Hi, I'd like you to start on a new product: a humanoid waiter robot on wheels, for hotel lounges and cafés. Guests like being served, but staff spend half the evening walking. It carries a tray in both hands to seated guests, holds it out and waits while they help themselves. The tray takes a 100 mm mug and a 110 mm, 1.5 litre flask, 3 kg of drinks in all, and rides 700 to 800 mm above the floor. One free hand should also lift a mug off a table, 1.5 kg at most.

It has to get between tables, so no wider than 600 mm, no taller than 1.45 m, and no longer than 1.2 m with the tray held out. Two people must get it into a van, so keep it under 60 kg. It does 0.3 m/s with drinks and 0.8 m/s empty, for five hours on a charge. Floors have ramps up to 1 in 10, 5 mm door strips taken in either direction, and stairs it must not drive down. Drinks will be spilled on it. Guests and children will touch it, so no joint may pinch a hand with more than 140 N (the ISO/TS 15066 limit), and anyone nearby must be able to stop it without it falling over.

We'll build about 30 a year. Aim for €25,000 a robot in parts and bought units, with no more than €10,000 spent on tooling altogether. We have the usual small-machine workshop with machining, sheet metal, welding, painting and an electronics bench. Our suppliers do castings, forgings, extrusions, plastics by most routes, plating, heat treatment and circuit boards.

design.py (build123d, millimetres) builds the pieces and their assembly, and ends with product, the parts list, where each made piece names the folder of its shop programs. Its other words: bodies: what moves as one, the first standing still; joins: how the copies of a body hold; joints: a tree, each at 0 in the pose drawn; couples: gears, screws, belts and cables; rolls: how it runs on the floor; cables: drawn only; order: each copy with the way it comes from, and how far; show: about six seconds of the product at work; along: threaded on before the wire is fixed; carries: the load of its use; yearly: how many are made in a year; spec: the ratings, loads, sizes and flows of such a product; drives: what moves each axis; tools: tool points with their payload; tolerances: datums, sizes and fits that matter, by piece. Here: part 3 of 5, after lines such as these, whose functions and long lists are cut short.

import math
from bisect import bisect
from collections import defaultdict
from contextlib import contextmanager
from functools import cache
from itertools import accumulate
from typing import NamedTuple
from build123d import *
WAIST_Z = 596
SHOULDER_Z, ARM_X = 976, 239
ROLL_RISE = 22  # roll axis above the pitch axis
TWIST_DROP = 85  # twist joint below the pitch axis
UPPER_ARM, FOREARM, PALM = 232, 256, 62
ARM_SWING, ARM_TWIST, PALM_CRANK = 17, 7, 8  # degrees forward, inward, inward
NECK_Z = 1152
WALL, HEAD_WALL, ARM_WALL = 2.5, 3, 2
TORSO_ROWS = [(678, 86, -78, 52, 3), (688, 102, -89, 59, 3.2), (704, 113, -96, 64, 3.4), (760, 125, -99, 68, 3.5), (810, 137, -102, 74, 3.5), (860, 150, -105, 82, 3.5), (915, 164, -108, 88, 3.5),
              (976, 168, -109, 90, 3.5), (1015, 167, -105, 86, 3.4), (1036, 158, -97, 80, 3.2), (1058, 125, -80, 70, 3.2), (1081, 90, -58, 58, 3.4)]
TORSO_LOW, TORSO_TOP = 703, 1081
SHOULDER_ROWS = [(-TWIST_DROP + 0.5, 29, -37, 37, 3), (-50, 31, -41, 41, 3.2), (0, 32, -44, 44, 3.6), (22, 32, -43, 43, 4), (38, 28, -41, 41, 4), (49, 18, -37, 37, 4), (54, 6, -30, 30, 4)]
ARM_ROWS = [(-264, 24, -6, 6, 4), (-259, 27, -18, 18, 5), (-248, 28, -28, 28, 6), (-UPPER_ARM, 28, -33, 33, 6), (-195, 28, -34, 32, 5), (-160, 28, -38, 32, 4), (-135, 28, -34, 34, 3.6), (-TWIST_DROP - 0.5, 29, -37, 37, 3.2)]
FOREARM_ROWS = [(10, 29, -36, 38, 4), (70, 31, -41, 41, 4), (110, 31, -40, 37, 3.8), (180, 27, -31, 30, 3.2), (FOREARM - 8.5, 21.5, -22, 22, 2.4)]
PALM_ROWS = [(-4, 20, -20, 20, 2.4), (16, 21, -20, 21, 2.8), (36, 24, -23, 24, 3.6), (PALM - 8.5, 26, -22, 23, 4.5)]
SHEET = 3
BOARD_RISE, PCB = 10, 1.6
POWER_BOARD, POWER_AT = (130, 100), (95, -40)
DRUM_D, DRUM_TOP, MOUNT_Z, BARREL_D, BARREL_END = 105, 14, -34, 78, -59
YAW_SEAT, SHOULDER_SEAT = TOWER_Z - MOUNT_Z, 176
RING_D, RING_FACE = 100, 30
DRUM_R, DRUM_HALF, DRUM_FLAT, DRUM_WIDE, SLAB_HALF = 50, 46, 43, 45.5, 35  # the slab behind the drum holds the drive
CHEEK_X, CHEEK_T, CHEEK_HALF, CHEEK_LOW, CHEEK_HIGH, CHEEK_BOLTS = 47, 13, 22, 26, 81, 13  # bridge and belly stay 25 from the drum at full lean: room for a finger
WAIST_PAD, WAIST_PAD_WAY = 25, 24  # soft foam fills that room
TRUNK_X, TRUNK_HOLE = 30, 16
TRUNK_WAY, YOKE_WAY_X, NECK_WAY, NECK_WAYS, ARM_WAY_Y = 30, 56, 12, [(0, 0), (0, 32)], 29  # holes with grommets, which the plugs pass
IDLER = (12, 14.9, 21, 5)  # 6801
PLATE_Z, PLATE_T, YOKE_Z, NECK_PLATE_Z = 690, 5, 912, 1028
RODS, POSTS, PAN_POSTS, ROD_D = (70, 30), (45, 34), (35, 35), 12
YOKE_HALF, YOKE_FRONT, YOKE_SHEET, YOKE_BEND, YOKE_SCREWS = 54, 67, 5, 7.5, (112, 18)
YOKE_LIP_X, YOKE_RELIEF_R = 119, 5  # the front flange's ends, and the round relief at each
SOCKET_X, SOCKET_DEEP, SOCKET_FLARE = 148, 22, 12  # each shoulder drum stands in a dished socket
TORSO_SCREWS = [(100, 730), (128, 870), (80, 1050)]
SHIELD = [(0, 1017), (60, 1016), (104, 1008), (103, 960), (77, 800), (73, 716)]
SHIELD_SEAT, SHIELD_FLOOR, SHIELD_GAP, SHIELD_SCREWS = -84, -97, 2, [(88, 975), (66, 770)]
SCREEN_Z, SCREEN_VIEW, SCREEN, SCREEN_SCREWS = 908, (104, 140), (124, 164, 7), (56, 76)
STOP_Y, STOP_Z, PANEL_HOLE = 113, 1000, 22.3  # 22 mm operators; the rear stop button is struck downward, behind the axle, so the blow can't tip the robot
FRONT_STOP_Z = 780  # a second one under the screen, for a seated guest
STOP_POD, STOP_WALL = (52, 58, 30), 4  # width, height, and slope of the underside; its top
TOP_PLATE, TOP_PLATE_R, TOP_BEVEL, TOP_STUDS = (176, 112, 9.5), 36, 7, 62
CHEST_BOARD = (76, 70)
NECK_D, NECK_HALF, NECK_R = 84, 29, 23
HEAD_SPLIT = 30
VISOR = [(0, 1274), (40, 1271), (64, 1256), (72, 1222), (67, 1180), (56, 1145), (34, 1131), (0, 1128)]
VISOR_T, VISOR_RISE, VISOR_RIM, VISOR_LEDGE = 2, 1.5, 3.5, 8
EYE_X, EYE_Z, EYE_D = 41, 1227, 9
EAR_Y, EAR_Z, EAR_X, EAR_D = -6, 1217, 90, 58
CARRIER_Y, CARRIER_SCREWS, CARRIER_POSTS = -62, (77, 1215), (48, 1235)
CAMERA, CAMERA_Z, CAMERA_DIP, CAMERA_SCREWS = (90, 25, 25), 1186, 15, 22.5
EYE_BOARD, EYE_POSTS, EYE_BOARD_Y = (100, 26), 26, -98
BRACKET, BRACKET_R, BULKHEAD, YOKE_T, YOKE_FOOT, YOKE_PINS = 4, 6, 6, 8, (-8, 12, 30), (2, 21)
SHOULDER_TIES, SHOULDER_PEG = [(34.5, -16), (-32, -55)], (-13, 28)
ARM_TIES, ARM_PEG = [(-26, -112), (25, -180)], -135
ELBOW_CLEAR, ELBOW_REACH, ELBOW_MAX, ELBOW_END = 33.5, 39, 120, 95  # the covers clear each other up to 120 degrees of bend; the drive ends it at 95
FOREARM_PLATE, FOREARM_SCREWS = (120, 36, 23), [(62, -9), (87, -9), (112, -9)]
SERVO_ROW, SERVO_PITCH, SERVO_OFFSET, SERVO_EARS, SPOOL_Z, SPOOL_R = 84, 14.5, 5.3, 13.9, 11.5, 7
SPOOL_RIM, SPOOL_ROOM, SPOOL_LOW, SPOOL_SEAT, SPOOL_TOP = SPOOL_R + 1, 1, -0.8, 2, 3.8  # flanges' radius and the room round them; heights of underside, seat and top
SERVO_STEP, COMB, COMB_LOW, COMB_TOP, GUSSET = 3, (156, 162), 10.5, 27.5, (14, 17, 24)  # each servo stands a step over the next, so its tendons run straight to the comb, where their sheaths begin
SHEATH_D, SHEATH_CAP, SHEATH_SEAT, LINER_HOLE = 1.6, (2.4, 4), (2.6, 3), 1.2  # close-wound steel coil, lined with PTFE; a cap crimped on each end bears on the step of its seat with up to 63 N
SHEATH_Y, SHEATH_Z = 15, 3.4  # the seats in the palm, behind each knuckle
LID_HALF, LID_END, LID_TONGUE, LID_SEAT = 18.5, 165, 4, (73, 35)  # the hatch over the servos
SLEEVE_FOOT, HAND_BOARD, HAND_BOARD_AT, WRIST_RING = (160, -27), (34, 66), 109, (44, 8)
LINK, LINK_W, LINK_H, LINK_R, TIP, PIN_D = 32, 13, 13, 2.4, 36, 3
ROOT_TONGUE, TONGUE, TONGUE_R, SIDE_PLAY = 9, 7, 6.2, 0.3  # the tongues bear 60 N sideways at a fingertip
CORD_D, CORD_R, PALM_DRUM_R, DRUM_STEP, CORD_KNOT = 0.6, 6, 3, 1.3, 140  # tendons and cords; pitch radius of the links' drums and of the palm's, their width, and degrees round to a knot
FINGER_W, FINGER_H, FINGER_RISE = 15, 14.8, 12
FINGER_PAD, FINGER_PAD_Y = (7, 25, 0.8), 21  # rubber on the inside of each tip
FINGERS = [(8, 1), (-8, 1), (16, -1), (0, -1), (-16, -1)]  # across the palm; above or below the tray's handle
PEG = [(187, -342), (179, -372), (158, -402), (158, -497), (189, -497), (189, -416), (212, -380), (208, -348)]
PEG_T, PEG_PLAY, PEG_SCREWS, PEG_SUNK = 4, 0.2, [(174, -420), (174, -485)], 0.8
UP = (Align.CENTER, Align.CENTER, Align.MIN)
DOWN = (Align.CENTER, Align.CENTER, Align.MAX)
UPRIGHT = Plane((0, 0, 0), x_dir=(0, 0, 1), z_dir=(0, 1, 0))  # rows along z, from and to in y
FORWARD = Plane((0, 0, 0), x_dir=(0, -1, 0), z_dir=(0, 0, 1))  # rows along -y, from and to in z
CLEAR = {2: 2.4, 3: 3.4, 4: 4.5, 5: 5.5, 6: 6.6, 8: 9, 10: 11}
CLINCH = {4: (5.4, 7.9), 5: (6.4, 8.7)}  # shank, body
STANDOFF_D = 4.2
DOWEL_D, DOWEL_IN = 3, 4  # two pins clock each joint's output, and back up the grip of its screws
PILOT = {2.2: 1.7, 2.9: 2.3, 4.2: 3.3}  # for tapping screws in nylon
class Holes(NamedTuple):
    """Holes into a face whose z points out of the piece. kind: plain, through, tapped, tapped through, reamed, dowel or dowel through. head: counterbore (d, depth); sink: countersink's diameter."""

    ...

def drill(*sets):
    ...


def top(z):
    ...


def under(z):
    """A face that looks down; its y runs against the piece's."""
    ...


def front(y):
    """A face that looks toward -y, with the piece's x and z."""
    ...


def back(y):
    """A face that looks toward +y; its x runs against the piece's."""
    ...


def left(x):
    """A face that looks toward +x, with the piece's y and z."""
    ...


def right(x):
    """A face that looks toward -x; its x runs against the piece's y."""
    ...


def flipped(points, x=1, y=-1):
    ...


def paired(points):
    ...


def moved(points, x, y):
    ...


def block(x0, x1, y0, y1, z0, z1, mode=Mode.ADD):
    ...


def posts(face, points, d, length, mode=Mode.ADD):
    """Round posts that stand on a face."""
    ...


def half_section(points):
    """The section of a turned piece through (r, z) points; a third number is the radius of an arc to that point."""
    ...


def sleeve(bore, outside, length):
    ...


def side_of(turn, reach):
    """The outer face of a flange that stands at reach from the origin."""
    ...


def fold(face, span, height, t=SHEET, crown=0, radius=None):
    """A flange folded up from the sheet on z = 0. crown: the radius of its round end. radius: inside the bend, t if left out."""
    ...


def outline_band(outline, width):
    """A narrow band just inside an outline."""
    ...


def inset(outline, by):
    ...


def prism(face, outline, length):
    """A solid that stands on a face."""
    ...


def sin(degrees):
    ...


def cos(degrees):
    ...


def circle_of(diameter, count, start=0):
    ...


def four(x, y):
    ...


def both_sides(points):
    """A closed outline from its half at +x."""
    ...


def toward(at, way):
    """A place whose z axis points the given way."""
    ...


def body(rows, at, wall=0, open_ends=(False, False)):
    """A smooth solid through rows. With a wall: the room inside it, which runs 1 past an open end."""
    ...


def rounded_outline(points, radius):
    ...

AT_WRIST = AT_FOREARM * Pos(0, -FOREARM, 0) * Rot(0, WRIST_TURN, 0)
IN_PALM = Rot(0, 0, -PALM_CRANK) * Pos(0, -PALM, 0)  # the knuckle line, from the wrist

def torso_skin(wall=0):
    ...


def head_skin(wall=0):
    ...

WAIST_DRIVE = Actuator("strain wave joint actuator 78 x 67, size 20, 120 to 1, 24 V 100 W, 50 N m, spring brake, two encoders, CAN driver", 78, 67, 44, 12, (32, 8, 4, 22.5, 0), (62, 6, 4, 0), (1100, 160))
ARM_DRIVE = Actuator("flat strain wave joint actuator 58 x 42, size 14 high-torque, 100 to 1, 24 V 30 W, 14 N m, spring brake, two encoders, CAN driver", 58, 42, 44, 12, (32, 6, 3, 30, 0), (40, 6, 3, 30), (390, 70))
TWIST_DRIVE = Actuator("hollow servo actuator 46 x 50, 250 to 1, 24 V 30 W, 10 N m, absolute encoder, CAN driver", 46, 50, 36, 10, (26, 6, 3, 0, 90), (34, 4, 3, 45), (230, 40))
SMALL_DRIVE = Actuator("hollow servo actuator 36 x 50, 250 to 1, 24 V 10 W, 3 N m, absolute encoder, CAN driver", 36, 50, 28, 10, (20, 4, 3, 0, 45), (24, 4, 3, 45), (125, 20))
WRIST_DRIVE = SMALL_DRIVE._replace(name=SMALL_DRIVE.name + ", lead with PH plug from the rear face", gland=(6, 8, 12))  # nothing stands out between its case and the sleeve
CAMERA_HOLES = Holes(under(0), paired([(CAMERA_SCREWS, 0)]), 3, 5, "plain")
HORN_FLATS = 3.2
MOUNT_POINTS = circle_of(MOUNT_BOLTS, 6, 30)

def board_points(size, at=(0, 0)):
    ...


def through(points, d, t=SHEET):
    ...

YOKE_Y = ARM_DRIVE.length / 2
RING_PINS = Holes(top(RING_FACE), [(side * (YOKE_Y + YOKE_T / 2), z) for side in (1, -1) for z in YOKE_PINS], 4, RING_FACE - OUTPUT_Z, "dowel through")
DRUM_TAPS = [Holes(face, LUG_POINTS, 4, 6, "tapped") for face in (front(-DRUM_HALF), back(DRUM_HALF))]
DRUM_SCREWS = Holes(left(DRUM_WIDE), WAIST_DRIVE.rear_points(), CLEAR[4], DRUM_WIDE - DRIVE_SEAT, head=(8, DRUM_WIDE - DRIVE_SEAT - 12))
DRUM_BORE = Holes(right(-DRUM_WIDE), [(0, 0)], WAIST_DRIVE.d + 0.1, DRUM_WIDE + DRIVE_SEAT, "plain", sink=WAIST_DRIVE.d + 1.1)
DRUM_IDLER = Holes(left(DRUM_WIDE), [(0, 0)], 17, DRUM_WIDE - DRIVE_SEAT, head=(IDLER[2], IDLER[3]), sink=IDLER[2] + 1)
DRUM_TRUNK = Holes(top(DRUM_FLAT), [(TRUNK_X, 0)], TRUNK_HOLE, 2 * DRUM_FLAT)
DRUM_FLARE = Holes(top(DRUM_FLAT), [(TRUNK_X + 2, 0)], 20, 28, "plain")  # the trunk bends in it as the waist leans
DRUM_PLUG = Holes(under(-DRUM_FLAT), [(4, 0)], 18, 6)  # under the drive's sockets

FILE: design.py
def drum_outline():
    with BuildSketch(mode=Mode.PRIVATE) as outline:
        Circle(DRUM_R)
        Rectangle(2 * DRUM_WIDE, 2 * DRUM_FLAT, mode=Mode.INTERSECT)
    return outline.sketch


def make_waist_drum():
    with BuildPart() as drum:
        add(prism(front(DRUM_HALF), drum_outline(), 2 * DRUM_HALF))
        Box(2 * DRUM_WIDE, 2 * SLAB_HALF, 2 * DRUM_FLAT)
        drill(DRUM_BORE, DRUM_SCREWS, DRUM_IDLER, DRUM_FLARE, DRUM_TRUNK, DRUM_PLUG, *DRUM_TAPS)
    return drum.part


CHEEK_TAPS = Holes(back(CHEEK_HIGH), paired([(CHEEK_BOLTS, CHEEK_T / 2)]), 6, 14, "tapped")
CHEEK_SCREWS = Holes(top(CHEEK_T), WAIST_DRIVE.out_points(), CLEAR[4], CHEEK_T, head=(8, 4.5))
CHEEK_DOWELS = WAIST_DRIVE.dowel_holes(under(0), DOWEL_IN + 1, "dowel")
CHEEK_PIN = Holes(under(0), [(0, 0)], IDLER[0] - 0.04, 9.5, "reamed")


def cheek(*holes):
    with BuildPart(mode=Mode.PRIVATE) as plate:
        block(-CHEEK_HALF, CHEEK_HALF, -CHEEK_LOW, CHEEK_HIGH, 0, CHEEK_T)
        fillet(plate.edges().filter_by(Axis.Z).group_by(Axis.Y)[0], 10)
        drill(CHEEK_TAPS, *holes)
    return plate.part


def make_drive_cheek():
    return cheek(CHEEK_SCREWS, CHEEK_DOWELS)


def make_idler_cheek():
    return cheek(CHEEK_PIN)


BRIDGE_H = PLATE_Z - WAIST_Z - CHEEK_HIGH
BRIDGE_POINTS = four(CHEEK_X + CHEEK_T / 2, CHEEK_BOLTS)
BRIDGE_HOLES = [through(BRIDGE_POINTS, CLEAR[6], BRIDGE_H), through(paired([(TRUNK_X, 0)]), TRUNK_WAY, BRIDGE_H)]


def make_waist_bridge():
    with BuildPart() as bridge:
        Box(2 * (CHEEK_X + CHEEK_T), 2 * CHEEK_HALF, BRIDGE_H, align=UP)
        drill(*BRIDGE_HOLES)
    return bridge.part


def make_waist_pad():
    with BuildPart() as pad:
        with BuildSketch():
            Rectangle(2 * CHEEK_X - 1, 2 * CHEEK_HALF)
            with Locations((CHEEK_X, 0)):
                SlotCenterToCenter(2 * (CHEEK_X - TRUNK_X), WAIST_PAD_WAY, mode=Mode.SUBTRACT)  # for the trunk
        extrude(amount=WAIST_PAD)
    return pad.part


# ================================================================ torso
def make_torso_plate():
    with BuildPart() as plate:
        with BuildSketch():
            RectangleRounded(168, 88, 14)
        extrude(amount=PLATE_T)
        drill(through(BRIDGE_POINTS + four(*RODS), CLEAR[6], PLATE_T), through(four(*PAN_POSTS), CLEAR[4], PLATE_T), through(BRIDGE_HOLES[1].points, TRUNK_WAY, PLATE_T))
    return plate.part


ROD_L, POST_L = YOKE_Z - PLATE_Z - PLATE_T, NECK_PLATE_Z - YOKE_Z - YOKE_SHEET


def rod_profile(length):
    return [(0, 0), (ROD_D / 2 - 0.5, 0), (ROD_D / 2, 0.5), (ROD_D / 2, length - 0.5), (ROD_D / 2 - 0.5, length), (0, length)]


def rod_taps(length):
    return [Holes(face, [(0, 0)], 6, 16, "tapped") for face in (top(length), under(0))]


def rod(length):
    with BuildPart(mode=Mode.PRIVATE) as bar:
        revolve(half_section(rod_profile(length)), Axis.Z)
        drill(*rod_taps(length))
    return bar.part


def make_torso_rod():
    return rod(ROD_L)


def make_neck_rod():
    return rod(POST_L)


YOKE_REACH, YOKE_RISE = SHOULDER_SEAT + MOUNT_Z, SHOULDER_Z - YOKE_Z
YOKE_MOUNTS = [Holes(side_of(turn, YOKE_REACH), moved(MOUNT_POINTS, 0, YOKE_RISE), CLINCH[4][0], YOKE_SHEET) for turn in (0, 180)]
YOKE_COVER = Holes(side_of(270, YOKE_FRONT), paired([YOKE_SCREWS]), CLEAR[4], YOKE_SHEET)


def make_shoulder_bridge():
    t, flat = YOKE_SHEET, YOKE_REACH - YOKE_SHEET - YOKE_BEND
    with BuildPart() as bridge:
        block(-flat, flat, -YOKE_HALF, YOKE_HALF, 0, t)
        for mount in YOKE_MOUNTS:
            fold(mount.face, (-YOKE_HALF, YOKE_HALF), YOKE_RISE, t, crown=YOKE_HALF, radius=YOKE_BEND)
            drill(Holes(mount.face, [(0, YOKE_RISE)], BARREL_D + 0.3, t), mount)
        block(-YOKE_LIP_X, YOKE_LIP_X, t + YOKE_BEND - YOKE_FRONT, 0, 0, t)
        posts(top(0), paired([(YOKE_LIP_X + YOKE_RELIEF_R, -YOKE_HALF)]), 2 * YOKE_RELIEF_R, t, Mode.SUBTRACT)
        fold(YOKE_COVER.face, (-YOKE_LIP_X, YOKE_LIP_X), YOKE_SCREWS[1] + 14, t, radius=YOKE_BEND)
        drill(YOKE_COVER, through(four(*RODS) + four(*POSTS), CLEAR[6], t), through(board_points(CHEST_BOARD), STANDOFF_D, t), through(paired([(YOKE_WAY_X, 0)]), TRUNK_WAY, t))
    return bridge.part


STUD_TAPS = Holes(top(SHEET), circle_of(TOP_STUDS, 4, 45), 3, SHEET, "tapped through")

def make_neck_plate():
    with BuildPart() as plate:
        with BuildSketch():
            RectangleRounded(2 * POSTS[0] + 22, 2 * POSTS[1] + 22, 10)
        extrude(amount=SHEET)
        drill(through(four(*POSTS), CLEAR[6]), through(SMALL_DRIVE.rear_points(), CLEAR[3]), through(NECK_WAYS, NECK_WAY), STUD_TAPS)
    return plate.part


@cache
def shield():
    return rounded_outline(both_sides(SHIELD[1:]), 24)


@cache
def torso_hull():
    with BuildPart(mode=Mode.PRIVATE) as hull:
        add(torso_skin())
        add(torso_skin(WALL), mode=Mode.SUBTRACT)
    return hull.part


def shoulder_sockets(wall, mode):
    r = DRUM_D / 2 + 1 + wall
    with Locations(*(toward((side * (SOCKET_X - wall / 2), 0, SHOULDER_Z), (side, 0, 0)) for side in (1, -1))):
        Cone(r - 0.5, r + SOCKET_FLARE, SOCKET_DEEP, align=UP, mode=mode)


def torso_half(way):
    """The front (-1) or rear (1) shell with its screw bosses."""
    add(torso_hull())
    with BuildPart(mode=Mode.PRIVATE) as inside:
        posts(front(120), paired(TORSO_SCREWS), 13, 240)
        shoulder_sockets(WALL, Mode.ADD)
        if way < 0:
            posts(front(-YOKE_FRONT), paired([(YOKE_SCREWS[0], YOKE_Z + YOKE_SCREWS[1])]), 11, 60)
            add(prism(front(SHIELD_SEAT + 3), inset(shield(), -SHIELD_GAP - 2.2), 50))
        add(torso_skin(WALL / 2), mode=Mode.INTERSECT)
    add(inside.part)
    block(-200, 200, 0, way * 150, TORSO_LOW, 1200, Mode.INTERSECT)
    shoulder_sockets(0, Mode.SUBTRACT)
    posts(left(-200), [(0, SHOULDER_Z)], DRUM_D + 2, 400, Mode.SUBTRACT)
    posts(top(TORSO_TOP - 10), [(0, 0)], TOP_STUDS + 14, 20, Mode.SUBTRACT)


def make_torso_front():
    with BuildPart() as shell:
        torso_half(-1)
        add(prism(front(SHIELD_SEAT), inset(shield(), -SHIELD_GAP), 50), mode=Mode.SUBTRACT)  # a dark seam runs round the bezel
        add(prism(front(SHIELD_SEAT + 5), inset(shield(), 19), 10), mode=Mode.SUBTRACT)
        drill(Holes(back(0), paired(TORSO_SCREWS), PILOT[4.2], 14, "plain"), Holes(back(-YOKE_FRONT), paired([(YOKE_SCREWS[0], YOKE_Z + YOKE_SCREWS[1])]), PILOT[4.2], 13, "plain"),
              Holes(back(SHIELD_SEAT + 3), paired(SHIELD_SCREWS), 3.2, 3))
    return shell.part


TORSO_TIES = Holes(back(120), paired(TORSO_SCREWS), CLEAR[4], 120, head=(9, 116))
STOP_SEAT = Holes(top(STOP_Z), [(0, STOP_Y)], PANEL_HOLE, STOP_WALL)


def stop_pod(wall=0):
    """It carries the stop button on the back."""
    wide, high, slope = STOP_POD
    with BuildPart(mode=Mode.PRIVATE) as pod:
        with BuildSketch(top(STOP_Z - STOP_WALL * bool(wall))):
            with Locations((0, STOP_Y - wide / 2)):
                SlotCenterToCenter(wide, wide - 2 * wall, rotation=90)
        extrude(amount=-2 * high)
        split(bisect_by=Plane((0, STOP_Y + wide / 2, STOP_Z - high), z_dir=(0, -sin(slope), cos(slope))).offset(wall))
        block(-wide, wide, 0, STOP_Y - wide, 0, STOP_Z + 1, Mode.SUBTRACT)
    return pod.part


def make_torso_rear():
    with BuildPart() as shell:
        torso_half(1)
        add(stop_pod() - torso_skin(WALL / 2))
        add(stop_pod(WALL), mode=Mode.SUBTRACT)
        drill(TORSO_TIES, STOP_SEAT)
        with BuildSketch(back(50)):
            with Locations((0, 820)), GridLocations(1, 11, 1, 6):
                SlotOverall(110, 4)  # vents
        extrude(amount=50, mode=Mode.SUBTRACT)
    return shell.part


def make_belly_pan():
    with BuildPart() as pan:
        add(torso_hull())
        block(-200, 200, -150, 150, 600, TORSO_LOW - 0.5, Mode.INTERSECT)
        posts(top(TORSO_ROWS[0][0] + 1), four(*PAN_POSTS), 10, PLATE_Z - TORSO_ROWS[0][0] - 1)
        Box(2 * (CHEEK_X + CHEEK_T) + 1, 2 * CHEEK_HALF + 1, 2 * PLATE_Z, mode=Mode.SUBTRACT)
        drill(Holes(top(PLATE_Z), four(*PAN_POSTS), PILOT[4.2], 9, "plain"))
    return pan.part


SCREEN_Y = SHIELD_FLOOR + WALL + 3
FRONT_STOP = Holes(front(SHIELD_FLOOR), [(0, FRONT_STOP_Z)], PANEL_HOLE, STOP_WALL)


def make_chest_bezel():
    with BuildPart() as bezel:
        add(prism(front(SHIELD_SEAT), shield(), 50))
        add(Pos(0, -2.5, 0) * torso_skin(), mode=Mode.INTERSECT)
        loft([front(SHIELD_FLOOR) * inset(shield(), 22), front(-115) * inset(shield(), 10)], mode=Mode.SUBTRACT)
        add(prism(front(SHIELD_SEAT), inset(shield(), 21), SHIELD_SEAT - SHIELD_FLOOR - WALL), mode=Mode.SUBTRACT)
        block(-SCREEN[0] / 2 - 1, SCREEN[0] / 2 + 1, SHIELD_SEAT, SHIELD_FLOOR + WALL, SCREEN_Z - SCREEN[1] / 2 - 1, SCREEN_Z + SCREEN[1] / 2 + 1, Mode.SUBTRACT)
        block(-SCREEN[0] / 2, SCREEN[0] / 2, SCREEN_Y, SHIELD_FLOOR + 1, SCREEN_Z - SCREEN[1] / 2, SCREEN_Z + SCREEN[1] / 2)
        posts(front(SHIELD_FLOOR + STOP_WALL), FRONT_STOP.points, 40, STOP_WALL - 1)  # a thicker wall behind the stop button
        with BuildSketch(front(SHIELD_SEAT)):
            with Locations((0, SCREEN_Z)):
                RectangleRounded(*SCREEN_VIEW, 3)
            with Locations((24, SCREEN_Z - SCREEN_VIEW[1] / 2 - 19)):
                Circle(3)  # microphone
        extrude(amount=20, mode=Mode.SUBTRACT)
        drill(Holes(back(SHIELD_SEAT), paired(SHIELD_SCREWS), PILOT[2.9], 8, "plain"), Holes(back(SCREEN_Y), moved(four(*SCREEN_SCREWS), 0, SCREEN_Z), PILOT[2.2], 5, "plain"), FRONT_STOP)
    return bezel.part


TOP_HOLES = [Holes(top(TOP_PLATE[2]), STUD_TAPS.points, CLEAR[3], TOP_PLATE[2], head=(6, 4)), through([(0, 0)], 40, TOP_PLATE[2])]


def make_top_plate():
    with BuildPart() as plate:
        with BuildSketch():
            RectangleRounded(*TOP_PLATE[:2], TOP_PLATE_R)
        extrude(amount=TOP_PLATE[2])
        chamfer(plate.edges().group_by(Axis.Z)[-1], TOP_BEVEL)
        drill(*TOP_HOLES)
    return plate.part


def board(size, points):
    with BuildPart(mode=Mode.PRIVATE) as pcb:
        with BuildSketch():
            RectangleRounded(*size, 3)
        extrude(amount=PCB)
        drill(through(points, 3.2, PCB))
    return pcb.part


HAND_BOARD_POINTS = [(0, 16), (0, -26)]


def make_power_board():
    return board(POWER_BOARD, board_points(POWER_BOARD))


def make_chest_board():
    return board(CHEST_BOARD, board_points(CHEST_BOARD))


def make_eye_board():
    return board(EYE_BOARD, paired([(EYE_POSTS, 0)]))


def make_hand_board():
    return board(HAND_BOARD, HAND_BOARD_POINTS)


# ================================================================ neck and head
NECK_FOOT = TORSO_TOP + TOP_PLATE[2] + 1
NECK_OUT = SMALL_DRIVE.length / 2
NECK_SCREWS = Holes(top(NECK_Z + NECK_R), SMALL_DRIVE.out_points(), CLEAR[3], NECK_Z + NECK_R - TORSO_TOP, head=(6.2, NECK_Z + NECK_R - TORSO_TOP - 7))
NECK_BACK = Holes(right(-NECK_OUT - 6), moved(SMALL_DRIVE.rear_points(), 0, NECK_Z), CLEAR[3], 6, head=(6.2, 2))


def make_neck():
    with BuildPart() as neck:
        revolve(half_section([(0, TORSO_TOP), (18, TORSO_TOP), (18, NECK_FOOT), (NECK_D / 2, NECK_FOOT), (NECK_D / 2, NECK_FOOT + 2), (NECK_D / 2 - 6, NECK_FOOT + 3), (NECK_D / 2 - 7, NECK_FOOT + 13), (0, NECK_FOOT + 13)]), Axis.Z)
        block(-NECK_OUT - 6, NECK_OUT - 2, -NECK_R + 3, NECK_R - 3, NECK_FOOT + 10, NECK_Z)
        posts(left(-NECK_OUT - 6), [(0, NECK_Z)], 2 * NECK_R, 2 * NECK_OUT + 4)
        for side in (1, -1):  # cheeks
            block(side * (NECK_HALF - 6), side * (NECK_HALF + 3), -NECK_R, NECK_R, NECK_FOOT + 10, NECK_Z - NECK_R - 1)
        drill(NECK_SCREWS, NECK_BACK, Holes(left(NECK_OUT), [(0, NECK_Z)], SMALL_DRIVE.d + 0.4, SMALL_DRIVE.length, "plain"), Holes(under(TORSO_TOP), [(0, 0)], 10, 30, "plain"))
        block(-15, 9, -6, NECK_R, NECK_FOOT + 14, NECK_Z - NECK_R, Mode.SUBTRACT)  # cable window
        block(-14, -4, 0, NECK_R + 1, NECK_Z - 9, NECK_Z + 9, Mode.SUBTRACT)  # the drive's sockets
    return neck.part


ON_CAMERA = Plane((0, CARRIER_Y - 4, CAMERA_Z), x_dir=(1, 0, 0), z_dir=(0, -cos(CAMERA_DIP), -sin(CAMERA_DIP)))
CARRIER_BACK = 50


def make_head_carrier():
    with BuildPart() as carrier:
        with BuildSketch(left(NECK_OUT)):
            Polygon((CARRIER_Y, 1176), (-14, NECK_Z - 12), (17, NECK_Z + 6), (0, 1205), (CARRIER_Y, 1240), align=None)
            with Locations((0, NECK_Z)):
                Circle(18)
        extrude(amount=6)
        block(-54, 54, CARRIER_Y, CARRIER_Y + 4, 1172, 1242)
        block(-CARRIER_SCREWS[0] - 5, CARRIER_SCREWS[0] + 5, CARRIER_Y, CARRIER_Y + 4, CARRIER_SCREWS[1] - 8, CARRIER_SCREWS[1] + 8)
        block(-30, 15, CARRIER_Y, CARRIER_Y + 4, 1203, 1210, Mode.SUBTRACT)  # cable slot
        with Locations(ON_CAMERA):
            Box(60, 20, 8, align=DOWN)
        posts(front(CARRIER_Y), paired([(EYE_POSTS, EYE_Z)]), 7, CARRIER_Y - EYE_BOARD_Y)
        posts(back(CARRIER_Y), paired([CARRIER_POSTS]), 9, CARRIER_BACK - CARRIER_Y)
        drill(Holes(left(NECK_OUT + 6), moved(SMALL_DRIVE.out_points(), 0, NECK_Z), CLEAR[3], 6), Holes(back(CARRIER_Y + 4), paired([CARRIER_SCREWS]), 3.2, 4), CAMERA_TIES,
              Holes(front(EYE_BOARD_Y), paired([(EYE_POSTS, EYE_Z)]), PILOT[2.9], 10, "plain"), Holes(back(CARRIER_BACK), paired([CARRIER_POSTS]), PILOT[2.9], 12, "plain"))
    return carrier.part


CAMERA_TIES = Holes(Plane(Location(ON_CAMERA) * Location(under(-36))), CAMERA_HOLES.points, CLEAR[3], 36, head=(6.2, 30))


@cache
def visor_outline():
    with BuildSketch(mode=Mode.PRIVATE) as outline:
        with BuildLine():
            Spline(*VISOR, tangents=[(1, 0), (-1, 0)])
            mirror(about=Plane.YZ)
        make_face()
    return outline.sketch


def visor_plan(grow):
    middle = Vector(0, (VISOR[0][1] + VISOR[-1][1]) / 2)
    return Pos(middle) * scale(Pos(-middle) * visor_outline().faces()[0], 1 + grow / VISOR[3][0], about=(0, 0, 0), mode=Mode.PRIVATE)


def visor_plug(grow):
    return prism(front(-60), visor_plan(grow), 90)


def visor_seat(gap=0):
    """What lies behind the visor."""
    return Pos(0, gap - VISOR_RISE, 0) * head_skin(VISOR_T)


@cache
def head_hull():
    with BuildPart(mode=Mode.PRIVATE) as hull:
        add(head_skin())
        add(head_skin(HEAD_WALL), mode=Mode.SUBTRACT)
        with BuildPart():
            posts(front(CARRIER_Y), paired([CARRIER_SCREWS]), 8, 60)
            posts(back(CARRIER_BACK), paired([CARRIER_POSTS]), 10, 60)
            for face in (left(EAR_X - 6), right(6 - EAR_X)):
                posts(face, [(EAR_Y * face.x_dir.Y, EAR_Z)], EAR_D + 5, 20)
            add(head_skin(HEAD_WALL / 2), mode=Mode.INTERSECT)
        with BuildSketch(top(1100)):  # the neck's opening
            RectangleRounded(2 * NECK_HALF + 12, 116, 14)
        extrude(amount=85, mode=Mode.SUBTRACT)
    return hull.part


def make_head_front():
    with BuildPart() as shell:
        add(head_hull())
        block(-150, 150, -150, HEAD_SPLIT, 1100, 1320, Mode.INTERSECT)
        add(visor_plug(0.1) - visor_seat(0.1), mode=Mode.SUBTRACT)
        add(visor_plug(-VISOR_LEDGE), mode=Mode.SUBTRACT)
        for face in (left(EAR_X + 10), right(-EAR_X - 10)):
            drill(Holes(face, [(EAR_Y * face.x_dir.Y, EAR_Z)], 28.2, 20, head=(EAR_D + 0.3, 10)))
        drill(Holes(back(CARRIER_Y), paired([CARRIER_SCREWS]), PILOT[2.9], 10, "plain"))
    return shell.part


HEAD_TIES = Holes(back(100), paired([CARRIER_POSTS]), 3.2, 100 - CARRIER_BACK, head=(6.4, 100 - CARRIER_BACK - 4))


def make_head_rear():
    with BuildPart() as shell:
        add(head_hull())
        block(-150, 150, HEAD_SPLIT + 0.2, 150, 1100, 1320, Mode.INTERSECT)
        drill(HEAD_TIES)
    return shell.part


VISOR_PANE = -VISOR_RIM - 0.3
EYE_HOLES = Holes(front(-130), paired([(EYE_X, EYE_Z)]), EYE_D + 0.1, 30)


def make_visor():
    """Black acrylic of the grade that passes infrared (over 90 % at 850 nm): it is the depth camera's window."""
    with BuildPart() as visor:
        add(visor_plug(VISOR_PANE))
        add(Pos(0, -VISOR_RISE, 0) * head_skin(), mode=Mode.INTERSECT)
        add(visor_seat(), mode=Mode.SUBTRACT)
        drill(EYE_HOLES)
    return visor.part


def make_visor_rim():
    with BuildPart() as rim:
        add(visor_plug(0))
        add(visor_plug(-VISOR_RIM), mode=Mode.SUBTRACT)
        add(Pos(0, -VISOR_RISE - 1, 0) * head_skin(), mode=Mode.INTERSECT)
        add(visor_seat(), mode=Mode.SUBTRACT)
    return rim.part


EYE_L = 15.5


def make_eye():
    """A light pipe from the lamp on the board to the visor's face."""
    with BuildPart() as eye:
        Cylinder(EYE_D / 2, EYE_L, align=UP)
        fillet(eye.edges().group_by(Axis.Z)[-1], 1.5)
    return eye.part


def make_ear():
    r = EAR_D / 2
    with BuildPart() as ear:
        revolve(half_section([(0, 1), (15, 1), (15, 0), (r, 0), (r, 6), (r - 2, 8), (r - 5, 8), (r - 7, 5), (19, 5), (17, 7.5), (0, 8.5)]), Axis.Z)
        drill(Holes(top(9), circle_of(22, 10), 2, 9))  # sound holes
    return ear.part


# ================================================================ arms
RING_X = SHOULDER_SEAT + RING_FACE - ARM_X
YOKE_SCREW_HOLES = through(ARM_DRIVE.out_points(), CLEAR[3], YOKE_T)
YOKE_TAPS = Holes(front(RING_X), [(z - ROLL_RISE, YOKE_T / 2) for z in YOKE_FOOT], 4, 10, "tapped")
YOKE_DOWELS = ARM_DRIVE.dowel_holes(top(YOKE_T), YOKE_T)._replace(d=DOWEL_D + 0.03)  # room for retaining compound
YOKE_FOOT_PINS = Holes(front(RING_X), [(z - ROLL_RISE, YOKE_T / 2) for z in YOKE_PINS], RING_PINS.d, 7, "dowel")


def make_shoulder_yoke():
    low, high = YOKE_FOOT[0] - 6 - ROLL_RISE, YOKE_FOOT[-1] + 7 - ROLL_RISE
    with BuildPart() as yoke:
        with BuildSketch() as plan:
            Circle(22)
            with Locations(((low + high) / 2, RING_X + 2)):
                Rectangle(high - low, 4)
            with BuildLine():
                Polyline((low, RING_X + 4), (high, RING_X + 4), (22 * cos(-12), 22 * sin(-12)), (22 * cos(155), 22 * sin(155)), close=True)
            make_face()
        extrude(amount=YOKE_T)
        drill(YOKE_SCREW_HOLES, YOKE_DOWELS, YOKE_TAPS, YOKE_FOOT_PINS)
    return yoke.part


SHELF_LOW = TWIST_DRIVE.length - TWIST_DROP
TWIST_SCREWS = Holes(under(0), TWIST_DRIVE.rear_points(), CLEAR[3], BRACKET)


def make_shoulder_bracket():
    face, rise = side_of(270, YOKE_Y + BRACKET), ROLL_RISE - SHELF_LOW
    with BuildPart() as bracket:
        block(-24, 24, BRACKET_R - YOKE_Y, ARM_WAY_Y + 10, 0, BRACKET)
        fillet(bracket.edges().filter_by(Axis.Z).group_by(Axis.Y)[-1], 14)
        fold(face, (-24, 24), rise, BRACKET, crown=26, radius=BRACKET_R)
        drill(Holes(face, moved(ARM_DRIVE.rear_points(), 0, rise), CLEAR[3], BRACKET), TWIST_SCREWS, through(paired([SHOULDER_PEG]), CLEAR[3], BRACKET), through([(0, 0), (0, ARM_WAY_Y)], NECK_WAY, BRACKET))
    return bracket.part


ELBOW_LEG = side_of(90, YOKE_Y + BRACKET)
ELBOW_SCREWS = Holes(ELBOW_LEG, moved(ARM_DRIVE.rear_points(), 0, UPPER_ARM - TWIST_DROP), CLEAR[3], BRACKET, sink=6.72)
ELBOW_FOOT = through(TWIST_DRIVE.out_points(), CLEAR[3], BRACKET)
ELBOW_DOWELS = TWIST_DRIVE.dowel_holes(top(BRACKET), BRACKET)
FOREARM_BOLTS, FOREARM_DOWELS = through(ARM_DRIVE.out_points(), CLEAR[3], BRACKET), ARM_DRIVE.dowel_holes(top(BRACKET), BRACKET)
ELBOW_TAP = Holes(ELBOW_LEG, [(0, -ARM_PEG - TWIST_DROP)], 3, BRACKET, "tapped through")


def make_elbow_bracket():
    with BuildPart() as bracket:
        block(-18, 18, -18, YOKE_Y - BRACKET_R, 0, BRACKET)
        fillet(bracket.edges().filter_by(Axis.Z).group_by(Axis.Y)[0], 12)
        fold(ELBOW_LEG, (-18, 18), UPPER_ARM - TWIST_DROP, BRACKET, crown=25, radius=BRACKET_R)
        drill(ELBOW_FOOT, ELBOW_DOWELS, through([(0, 0)], NECK_WAY, BRACKET), ELBOW_SCREWS, ELBOW_TAP)
    return bracket.part


def make_forearm_plate():
    length, width, end = FOREARM_PLATE
    with BuildPart() as plate:
        with BuildSketch() as plan:
            with Locations((0, length / 2)):
                Rectangle(width, length)
            fillet(plan.vertices().group_by(Axis.Y)[-1], 6)
            Circle(end)
        extrude(amount=BRACKET)
        drill(FOREARM_BOLTS, FOREARM_DOWELS, through([(side * z, s) for s, z in FOREARM_SCREWS for side in (1, -1)], CLEAR[4], BRACKET))
    return plate.part


def tie_holes(ties):
    """Screws from the inner half into the outer one."""
    points = flipped(ties, -1, 1)
    return Holes(right(-40), points, 3.2, 40, head=(6.2, 36)), Holes(right(0), points, PILOT[2.9], 11, "plain")


def seam(face, outline, skin):
    """Cuts the line round a panel, 0.6 deep."""
    add(prism(face, outline_band(outline, 1), 60) - Pos(face.z_dir * -0.6) * skin, mode=Mode.SUBTRACT)


FRONT_PANEL = [(-19, -18), (-17, -148), (4, -148), (11, -110), (11, -18)]
OUTER_PANEL = [(-35, -72), (30, -76), (33, 10), (18, 38), (-20, 40), (-39, 10)]


@cache
def shoulder_cover():
    skin = body(SHOULDER_ROWS, UPRIGHT)
    with BuildPart(mode=Mode.PRIVATE) as cover:
        add(skin)
        add(body(SHOULDER_ROWS, UPRIGHT, ARM_WALL, (True, False)), mode=Mode.SUBTRACT)
        with BuildPart():
            posts(left(-40), SHOULDER_TIES, 8.6, 80)
            block(-40, SHOULDER_PEG[0] + 4.5, SHOULDER_PEG[1] - 4.5, 50, SHELF_LOW + BRACKET, SHELF_LOW + BRACKET + 9)
            add(body(SHOULDER_ROWS, UPRIGHT, ARM_WALL / 2, (True, False)), mode=Mode.INTERSECT)
        seam(front(-20), rounded_outline(FRONT_PANEL, 5), skin)
        seam(left(10), rounded_outline(OUTER_PANEL, 12), skin)
        posts(front(YOKE_Y), [(0, ROLL_RISE)], ARM_DRIVE.d + 0.8, 2 * YOKE_Y + 0.5, Mode.SUBTRACT)
        with BuildSketch(front(YOKE_Y + YOKE_T + 0.7)):  # the yoke's way as the arm rolls
            Polygon((0, ROLL_RISE), (-20, -16), (-45, -18), (-45, 70), (22, 70), (20, 35), align=None)
        extrude(amount=YOKE_T + 1.4, mode=Mode.SUBTRACT)
        with BuildSketch(left(-40)):  # the cable's way
            with Locations((0, -6)):
                SlotOverall(34, 20, rotation=90)
        extrude(amount=16, mode=Mode.SUBTRACT)
        drill(*tie_holes(SHOULDER_TIES), Holes(under(SHELF_LOW + BRACKET), flipped([SHOULDER_PEG]), PILOT[2.9], 8, "plain"), Holes(back(60), moved(ROLL_POINTS, 0, ROLL_RISE), 6.4, 30))
    return cover.part


ROLL_POINTS = [(y, x) for x, y in ARM_DRIVE.out_points() + ARM_DRIVE.dowel_points()]
ARM_PEG_HOLE = Holes(right(-40), [(0, ARM_PEG)], CLEAR[3], 40 + YOKE_Y, head=(6.2, 34 + YOKE_Y))


@cache
def arm_cover():
    skin, inner = body(ARM_ROWS, UPRIGHT), 0.5 - YOKE_Y
    with BuildPart(mode=Mode.PRIVATE) as cover:
        add(skin)
        add(body(ARM_ROWS, UPRIGHT, ARM_WALL, (False, True)), mode=Mode.SUBTRACT)
        with BuildPart():
            posts(left(-40), ARM_TIES, 8.6, 80)
            add(body(ARM_ROWS, UPRIGHT, ARM_WALL / 2, (False, True)), mode=Mode.INTERSECT)
        posts(left(-26.5), ARM_PEG_HOLE.points, 9, 26.5 + YOKE_Y)
        seam(front(-20), rounded_outline(FRONT_PANEL, 5), skin)
        posts(left(-YOKE_Y), [(0, -UPPER_ARM)], ARM_DRIVE.d + 0.8, 2 * YOKE_Y + 0.5, Mode.SUBTRACT)
        posts(left(0), [(0, -UPPER_ARM)], 50.6, YOKE_Y + BRACKET + 0.3, Mode.SUBTRACT)
        with BuildSketch(left(inner)):  # room for the forearm's plate and cap
            with Locations((0, -UPPER_ARM)):
                Circle(ELBOW_CLEAR)
            Polygon((0, 24 - UPPER_ARM), (-45, 50 - UPPER_ARM), (-45, -45 - UPPER_ARM), (20, -45 - UPPER_ARM), align=None)
        extrude(amount=-20, mode=Mode.SUBTRACT)
        with BuildSketch(front(-20)):  # the pit of the elbow, where the cable leaves
            with Locations((-6, 36 - UPPER_ARM)):
                RectangleRounded(40, 30, 8)
        extrude(amount=30, mode=Mode.SUBTRACT)
        drill(*tie_holes(ARM_TIES), ARM_PEG_HOLE)
    return cover.part


def half(whole, way, peg=False):
    """The outer (1) or inner (-1) half of a left cover."""
    with BuildPart(mode=Mode.PRIVATE) as part:
        add(whole)
        with BuildPart(mode=Mode.INTERSECT if way > 0 else Mode.SUBTRACT):
            block(0, 60, -80, 80, -300, 100)
            if peg:
                posts(left(-1), ARM_PEG_HOLE.points, 10, YOKE_Y + 2, Mode.SUBTRACT)
    return part.part


def other_hand(piece):
    with BuildPart(mode=Mode.PRIVATE) as part:
        add(piece.mirror(Plane.YZ))
    return part.part


def make_shoulder_outer_left():
    return half(shoulder_cover(), 1)


def make_shoulder_inner_left():
    return half(shoulder_cover(), -1)


def make_arm_outer_left():
    return half(arm_cover(), 1, peg=True)


def make_arm_inner_left():
    return half(arm_cover(), -1, peg=True)


def make_shoulder_outer_right():
    return other_hand(make_shoulder_outer_left())


def make_shoulder_inner_right():
    return other_hand(make_shoulder_inner_left())


def make_arm_outer_right():
    return other_hand(make_arm_outer_left())


def make_arm_inner_right():
    return other_hand(make_arm_inner_left())


def make_elbow_cap():
    with BuildPart() as cap:
        Cylinder(ELBOW_CLEAR - 1.5, 8, align=UP)
        fillet(cap.edges().group_by(Axis.Z)[-1], 3)
        Cylinder(ELBOW_CLEAR - 3.5, BRACKET, align=UP, mode=Mode.SUBTRACT)
        block(-FOREARM_PLATE[1] / 2 - 0.2, FOREARM_PLATE[1] / 2 + 0.2, 0, 40, 0, BRACKET, Mode.SUBTRACT)
        drill(Holes(under(BRACKET), ARM_DRIVE.out_points(), 6.4, 2.2, "plain"))
    return cap.part


# The forearm ends behind in a slope that clears the upper arm when the elbow is fully bent.
FOREARM_SLOPE = Plane((0, -ELBOW_REACH / sin(ELBOW_MAX), 0), x_dir=(1, 0, 0), z_dir=(0, -sin(ELBOW_MAX), cos(ELBOW_MAX)))
WRIST_OUT = FOREARM - WRIST_RING[1]
WRIST_BACK = WRIST_OUT - WRIST_DRIVE.length
SERVOS = [Pos(SERVO_OFFSET * way, -SERVO_ROW - k * SERVO_PITCH, (len(FINGERS) - 1 - k) * SERVO_STEP) * Rot(0, 0, 90 * way) for k in range(len(FINGERS)) for way in [(-1) ** k]]
SERVO_SCREWS = [Holes(top(servo.position.Z), paired([(SERVO_EARS, servo.position.Y)]), PILOT[2.2], 6, "plain") for servo in SERVOS]
LANES = [{way: (servo.position.X + way * SPOOL_R, servo.position.Z + SPOOL_Z + 1.5) for way in (1, -1)} for servo in SERVOS]  # x and z of each servo's two tendons
FRAME_LOW = -20


@cache
def forearm_skin(wall=0):
    return body(FOREARM_ROWS, FORWARD, wall, (True, True))


def make_forearm_sleeve():
    with BuildPart() as sleeve_:
        add(forearm_skin())
        add(forearm_skin(ARM_WALL), mode=Mode.SUBTRACT)
        split(bisect_by=FOREARM_SLOPE)
        block(-50, 50, 0, -ELBOW_CLEAR, -60, 60, Mode.SUBTRACT)
        block(-LID_HALF - 0.25, LID_HALF + 0.25, 0, -LID_END - 0.25, 0, 60, Mode.SUBTRACT)
        posts(top(SLEEVE_FOOT[1] - 6), [(0, -SLEEVE_FOOT[0])], 11, 6)
        drill(SLEEVE_SCREW)
    return sleeve_.part


SLEEVE_SCREW = Holes(under(SLEEVE_FOOT[1] - 12), [(0, SLEEVE_FOOT[0])], 3.2, 12, head=(6.2, 9))
LID_SCREW = Holes(top(LID_SEAT[1] + 10), [(0, -LID_SEAT[0])], 3.2, 10, head=(6.2, 7.5))


def make_forearm_lid():  # its tongue slides under the sleeve and stands on the comb
    with BuildPart() as lid:
        block(-LID_HALF, LID_HALF, 0, -LID_END, COMB_TOP - 10, 60)
        add(forearm_skin(ARM_WALL), mode=Mode.SUBTRACT)
        posts(top(LID_SEAT[1]), LID_SCREW.points, 9, 10)
        block(-8, 8, -COMB[0], -COMB[1], COMB_TOP, 60)
        add(forearm_skin(), mode=Mode.INTERSECT)
        with BuildPart():
            block(-8, 8, -COMB[0], -LID_END - LID_TONGUE, COMB_TOP, 60)
            add(forearm_skin(ARM_WALL + 0.3), mode=Mode.INTERSECT)
        split(bisect_by=FOREARM_SLOPE)
        drill(LID_SCREW)
    return lid.part


FOREARM_INSERTS = [Holes(right(-YOKE_Y), FOREARM_SCREWS, 5, 9.2), Holes(left(YOKE_Y), flipped(FOREARM_SCREWS, -1, 1), 5, 9.2)]  # for a left or a right arm


def make_forearm_frame():
    first, last = SERVO_ROW - 8, SERVO_ROW + (len(FINGERS) - 1) * SERVO_PITCH + 8
    with BuildPart() as frame:
        with BuildSketch(top(FRAME_LOW)):
            Polygon(*both_sides([(YOKE_Y, -44), (YOKE_Y, -last), (17, -WRIST_BACK)]), align=None)
        extrude(amount=-FRAME_LOW)
        with BuildSketch(left(-17)):  # webs to the wrist's bulkhead
            Polygon((-last - 2, 0), (-WRIST_BACK, 0), (-WRIST_BACK, 10), align=None)
        extrude(amount=34)
        for x, y, z in (servo.position for servo in SERVOS[:-1]):
            block(-18, 18, y - SERVO_PITCH / 2, y + SERVO_PITCH / 2, 0, z)
        block(-15.5, 15.5, -COMB[0], -COMB[1], 0, COMB_TOP)
        for x in (GUSSET[0], -GUSSET[1]):  # they hold the comb against the sheaths' thrust
            with BuildSketch(left(x)):
                Polygon((-COMB[0], 0), (-COMB[0], GUSSET[2]), (-COMB[1], GUSSET[2]), (-WRIST_BACK, 8), (-WRIST_BACK, 0), align=None)
            extrude(amount=GUSSET[1] - GUSSET[0])
        block(-11.8, 11.8, -50, 0.5 - COMB[0], 0, 20, Mode.SUBTRACT)
        block(-11.8, 11.8, -50, -WRIST_BACK, FRAME_LOW + 3, COMB_LOW, Mode.SUBTRACT)
        posts(back(-WRIST_BACK), [(0, 0)], 38, BULKHEAD)
        with BuildPart():  # closes the sleeve's end
            with Locations(FOREARM_SLOPE.offset(0.5)):
                Box(80, 120, ARM_WALL, align=UP)
            block(-5.5, 5.5, -LID_SEAT[0] + 9, -LID_SEAT[0] - 3, LID_SEAT[1] - 8, LID_SEAT[1])
            posts(Plane(SERVOS[0]), [(0, 0)], 2 * (SPOOL_RIM + SPOOL_ROOM), LID_SEAT[1], Mode.SUBTRACT)  # the first spool turns clear of the lid's seat
            add(forearm_skin(ARM_WALL + 0.6), mode=Mode.INTERSECT)
            block(-YOKE_Y, YOKE_Y, -ELBOW_CLEAR - 1, -100, -50, 50, Mode.INTERSECT)
            block(-5.5, 5.5, 0, -100, LID_SEAT[1], 50, Mode.SUBTRACT)
            split(bisect_by=FOREARM_SLOPE.offset(0.5))
        posts(top(SLEEVE_FOOT[1]), [(0, -SLEEVE_FOOT[0])], 8, 14)
        posts(top(FRAME_LOW - 3), moved(HAND_BOARD_POINTS, 0, -HAND_BOARD_AT), 6.5, 4)
        with BuildSketch(front(-30)):  # way for the cable and a driver
            with Locations((0, 2)):
                RectangleRounded(23.4, 28, 3)
        extrude(amount=40, mode=Mode.SUBTRACT)
        block(-7, 7, -52, 2 - first, FRAME_LOW, 0, Mode.SUBTRACT)
        block(5.5, 11.8, 4 - last, -last - 22, FRAME_LOW, 0, Mode.SUBTRACT)  # the wrist's lead goes down here to the board
        with BuildSketch(front(-WRIST_BACK)):  # its gland lies in a keyhole
            with Locations((0, -WRIST_DRIVE.gland[2] / 2)):
                SlotCenterToCenter(WRIST_DRIVE.gland[2], WRIST_DRIVE.gland[0] + 1, rotation=90)
        extrude(amount=-BULKHEAD, mode=Mode.SUBTRACT)
        drill(*SERVO_SCREWS, Holes(back(BULKHEAD - WRIST_BACK), WRIST_DRIVE.rear_points(), CLEAR[3], BULKHEAD), Holes(back(BULKHEAD - WRIST_BACK), [(0, 0)], 12, BULKHEAD),
              *FOREARM_INSERTS, Holes(front(-COMB[1]), [lane for pair in LANES for lane in pair.values()], LINER_HOLE, COMB[1] - COMB[0], head=SHEATH_SEAT), Holes(top(LID_SEAT[1]), LID_SCREW.points, PILOT[2.9], 8),
              Holes(under(SLEEVE_FOOT[1]), SLEEVE_SCREW.points, PILOT[2.9], 9, "plain"), Holes(under(FRAME_LOW - 3), flipped(moved(HAND_BOARD_POINTS, 0, -HAND_BOARD_AT)), PILOT[2.2], 6))
    return frame.part


SPOOL_PROFILE = [(1.1, SPOOL_LOW), (SPOOL_RIM, SPOOL_LOW), (SPOOL_RIM, 0.1), (SPOOL_R - 0.3, 0.6), (SPOOL_R - 0.3, 2.4), (SPOOL_RIM, 2.9), (SPOOL_RIM, SPOOL_TOP), (1.1, SPOOL_TOP)]
SPOOL_SLOT = (7, HORN_FLATS + 0.05)  # it takes the servo's flats
SPOOL_HOLES = Holes(under(SPOOL_LOW), paired([(SPOOL_R - 0.5, 0)]), 1.5, SPOOL_TOP - SPOOL_LOW)  # the tendons come up here, and are pulled taut and clamped under the screw's washer


def make_spool():
    with BuildPart() as spool:
        revolve(half_section(SPOOL_PROFILE), Axis.Z)
        with BuildSketch(top(SPOOL_SEAT)):
            SlotOverall(*SPOOL_SLOT, rotation=90)
        extrude(amount=SPOOL_LOW - SPOOL_SEAT, mode=Mode.SUBTRACT)
        drill(SPOOL_HOLES)
    return spool.part


WRIST_PROFILE = [(5, 0), (WRIST_RING[0] / 2 - 1.5, 0), (WRIST_RING[0] / 2, 1.5), (WRIST_RING[0] / 2, WRIST_RING[1] - 1.5), (WRIST_RING[0] / 2 - 1.5, WRIST_RING[1]), (5, WRIST_RING[1])]

WRIST_HOLES = [Holes(top(WRIST_RING[1]), WRIST_DRIVE.out_points()[1::2], CLEAR[3], WRIST_RING[1], head=(6, 3.5)), through(WRIST_DRIVE.out_points()[::2], CLEAR[3], WRIST_RING[1]),
               WRIST_DRIVE.dowel_holes(top(WRIST_RING[1]), WRIST_RING[1])]


def make_wrist_ring():
    with BuildPart() as ring:
        revolve(half_section(WRIST_PROFILE), Axis.Z)
        drill(*WRIST_HOLES)
    return ring.part


# ================================================================ hands and tray
PALM_SCREWS = Holes(front(-PALM), WRIST_DRIVE.out_points()[::2], CLEAR[3], PALM, head=(6.5, PALM - 6))
PALM_FRAME = Plane(Rot(0, 0, -PALM_CRANK) * Location(FORWARD))
PALM_SHELF, GRIP_HALF = 40, FINGER_RISE - FINGER_H / 2 - FINGER_PAD[2]
FINGER_PIN, KNUCKLE_PINS = 12, {1: 34, -1: 50}  # lengths; the knuckles' by row
KNUCKLE_SEATS = [Holes(Plane(IN_PALM * Location(left(length / 2 + 0.5))), [(0, row * FINGER_RISE)], PIN_D, length + 1) for row, length in KNUCKLE_PINS.items()]
FORK_SEAT = Holes(left(LINK_W / 2), [(-LINK, 0)], PIN_D, LINK_W)
FORK_HALF, KNUCKLE_HALF, FORK_ROOT = TONGUE / 2 + SIDE_PLAY, ROOT_TONGUE / 2 + SIDE_PLAY, LINK - 5
PALM_DRUM_X, FORK_DRUM_X, TONGUE_DRUM_X = KNUCKLE_HALF + DRUM_STEP / 2, FORK_HALF + DRUM_STEP / 2, (TONGUE - DRUM_STEP) / 2
CORD_LEAN, CORD_SPREAD, CORD_SKEW, CROSS_SKEW = (math.degrees(math.asin(step / LINK)) for step in (2 * CORD_R, CORD_R - PALM_DRUM_R, PALM_DRUM_X - TONGUE_DRUM_X, FORK_DRUM_X - TONGUE_DRUM_X))
OPEN_CORD = ((PALM_DRUM_X + TONGUE_DRUM_X) / 2, -LINK / 2, -(PALM_DRUM_R + CORD_R) / 2)  # its middle, on the root
PALM_ANCHOR = (3.5, 205)  # each cord goes round the palm's drum to a hole, and is knotted behind it: radius and degrees
SHEATH_POINTS = [(x, row * FINGER_RISE + way * SHEATH_Z) for x, row in FINGERS for way in (1, -1)]


def round_drum(r, turn, ahead, side):
    """y and z on a drum, so many degrees round from where its cord leaves it: ahead (1) or behind (-1)."""
    return -ahead * r * cos(turn), ahead * side * r * sin(turn)


def cord_grooves(y, x, ahead):
    """On each side a cord winds on the joint's drum, up to the pocket of its knot. It takes less than half the way round, so the neck stays whole."""
    for side in (1, -1):
        with BuildSketch(mode=Mode.PRIVATE) as groove:
            Circle(LINK_H / 2 + 0.1)
            Circle(CORD_R - CORD_D / 2, mode=Mode.SUBTRACT)
            Polygon(*[(0, 0), *(round_drum(LINK_H, CORD_KNOT * k / 2, ahead, side) for k in range(3))][::-side], align=None, mode=Mode.INTERSECT)
            with Locations(round_drum(CORD_R, CORD_KNOT, ahead, side)):
                Circle(1.1)
        extrude(Pos(0, y, 0) * Location(left(side * x)) * groove.sketch, amount=DRUM_STEP / 2, both=True, mode=Mode.SUBTRACT)


def peg_plan():
    with BuildSketch(mode=Mode.PRIVATE) as plan:
        Polygon(*PEG, align=None)
    return plan.sketch


def make_palm_left():
    with BuildPart() as palm:
        add(body(PALM_ROWS, PALM_FRAME))
        with BuildPart(mode=Mode.SUBTRACT):
            add(body(PALM_ROWS, PALM_FRAME, 3.5))
            block(-40, 40, -6, 10, -40, 40, Mode.SUBTRACT)
        with BuildPart():  # a shelf between the rows holds the socket
            add(body(PALM_ROWS, PALM_FRAME, 1.5))
            with Locations(IN_PALM):
                block(-40, 40, 10, PALM_SHELF, -7, 7, Mode.INTERSECT)
        with BuildPart(mode=Mode.SUBTRACT):  # the socket for the tray's tongue; its mouth is flared
            extrude(AT_WRIST.inverse() * Pos(0, 0, AT_WRIST.position.Z) * inset(peg_plan(), -3 * PEG_PLAY), amount=GRIP_HALF + PEG_PLAY, both=True)
            with BuildSketch(Plane(IN_PALM * Location(left(0)))):
                roof = PEG_T - GRIP_HALF + PEG_PLAY
                Polygon((10, GRIP_HALF + PEG_PLAY), (15, roof), (PALM, roof), (PALM, FINGER_RISE), (10, FINGER_RISE), align=None)
            extrude(amount=40, both=True, mode=Mode.SUBTRACT)
        block(-40, 40, 0, 10, -40, 40, Mode.SUBTRACT)
        for row, length in KNUCKLE_PINS.items():
            across = Plane(IN_PALM * Location(left(-length / 2 - 0.5)))
            with BuildSketch(across):
                with Locations((0, row * FINGER_RISE)):
                    Circle(LINK_H / 2)
                    Rectangle(10, LINK_H, align=(Align.MIN, Align.CENTER))
            extrude(amount=length + 1)
        knuckles = [IN_PALM * Pos(x, 0, row * FINGER_RISE) for x, row in FINGERS]
        with Locations(*knuckles):
            block(-2.5, 2.5, 10, SHEATH_Y, -6, 6)  # the tendons' sheaths are seated here
            Box(2 * KNUCKLE_HALF, 16, LINK_H + 2, mode=Mode.SUBTRACT)
        with BuildSketch(mode=Mode.PRIVATE) as relief:  # it leaves a small drum on each side of a knuckle
            with Locations((-1.5, 0)):
                Rectangle(14, LINK_H + 2)
            Circle(PALM_DRUM_R - CORD_D / 2, mode=Mode.SUBTRACT)
        for knuckle in knuckles:
            extrude(knuckle * Location(left(0)) * relief.sketch, amount=KNUCKLE_HALF + DRUM_STEP, both=True, mode=Mode.SUBTRACT)
        anchors = [round_drum(*PALM_ANCHOR, 1, side) for side in (1, -1)]
        drill(*(seat._replace(points=moved(anchors, *seat.points[0]), d=LINER_HOLE) for seat in KNUCKLE_SEATS))
        drill(Holes(Plane(IN_PALM * Location(back(SHEATH_Y))), flipped(SHEATH_POINTS, -1, 1), LINER_HOLE, SHEATH_Y - 8, head=SHEATH_SEAT), Holes(Plane(IN_PALM * Location(front(8))), SHEATH_POINTS, LINER_HOLE, 1, sink=3.2))
        drill(PALM_SCREWS, Holes(back(0), [(0, 0)], 10, 7), *KNUCKLE_SEATS)
    return palm.part


def make_palm_right():
    return other_hand(make_palm_left())


def phalanx(length, tongue):
    """A link along -y with its tongue on the origin."""
    with BuildSketch(mode=Mode.PRIVATE) as eye:
        Circle(TONGUE_R)
        Rectangle(8, 2 * TONGUE_R, align=(Align.MAX, Align.CENTER))
        Circle(PIN_D / 2 + 0.15, mode=Mode.SUBTRACT)
    add(prism(left(-tongue / 2), eye.sketch, tongue))
    with BuildSketch(mode=Mode.PRIVATE) as shank:
        RectangleRounded(LINK_W, LINK_H, LINK_R)
    add(prism(front(-LINK_H / 2 - 0.5), shank.sketch, length - LINK_H / 2 - 0.5))


def fork():
    block(-LINK_W / 2, LINK_W / 2, -FORK_ROOT, -LINK, -LINK_H / 2, LINK_H / 2)
    posts(left(-LINK_W / 2), [(-LINK, 0)], LINK_H, LINK_W)
    block(-FORK_HALF, FORK_HALF, 7.5 - LINK, -LINK - 8, -8, 8, Mode.SUBTRACT)
    drill(FORK_SEAT)


def make_finger_root():
    """The tendons turn it. Two open cords run over it, from the palm's drum to the middle link's, which is twice as large."""
    with BuildPart() as root:
        phalanx(FORK_ROOT, ROOT_TONGUE)
        fork()
        add(Location(left(-0.8)) * sleeve(2 * CORD_R - CORD_D, LINK_H + 0.8, 1.6), mode=Mode.SUBTRACT)
        posts(left(-LINK_W), [(-LINK_H / 2, 0)], 2.6, 2 * LINK_W, Mode.SUBTRACT)  # the tendons are knotted here
        cord_grooves(-LINK, FORK_DRUM_X, 1)
        for turn in (0, 180):
            with Locations(Rot(0, turn, 0) * Pos(OPEN_CORD) * Rot(CORD_SPREAD, 0, -CORD_SKEW)):
                block(-0.5, 6, -10, 10, 0.6, -6, Mode.SUBTRACT)
    return root.part


def make_finger_link():
    """Two crossed cords run over it, from the root's drum to the tip's."""
    with BuildPart() as link:
        phalanx(FORK_ROOT, TONGUE)
        fork()
        cord_grooves(0, TONGUE_DRUM_X, -1)
        for turn in (0, 180):
            with Locations(Rot(0, turn, 0) * Pos((FORK_DRUM_X + TONGUE_DRUM_X) / 2, -LINK / 2, 0) * Rot(CORD_LEAN, 0, -CROSS_SKEW)):
                block(-0.5, 6, -10.4, 10.4, -0.7, 0.7, Mode.SUBTRACT)
    return link.part


def make_finger_tip():
    with BuildPart() as tip:
        phalanx(FORK_ROOT + 1, TONGUE)
        cord_grooves(0, TONGUE_DRUM_X, -1)
        with BuildPart() as end:
            block(-FINGER_W / 2 + 0.3, FINGER_W / 2 - 0.3, -FORK_ROOT, -TIP - 2, -FINGER_H / 2, FINGER_H / 2)
            fillet([e for e in end.edges() if e.center().Y < -FORK_ROOT - 0.1], 3.6)
    return tip.part


def make_finger_sleeve():
    """Closes the cords' grooves."""
    with BuildPart() as cover:
        with BuildSketch(front(-8)):
            RectangleRounded(FINGER_W, FINGER_H, LINK_R + 0.9)
            RectangleRounded(LINK_W + 0.2, LINK_H + 0.2, LINK_R + 0.1, mode=Mode.SUBTRACT)
        extrude(amount=FORK_ROOT - 8.2)
    return cover.part


TRAY_SCREWS = Holes(top(GRIP_HALF), paired(PEG_SCREWS), CLEAR[3], 2 * GRIP_HALF - PEG_T, sink=6.72 + 2 * PEG_SUNK)
PEG_TAPS = Holes(top(PEG_T), PEG_SCREWS, 3, PEG_T, "tapped through")
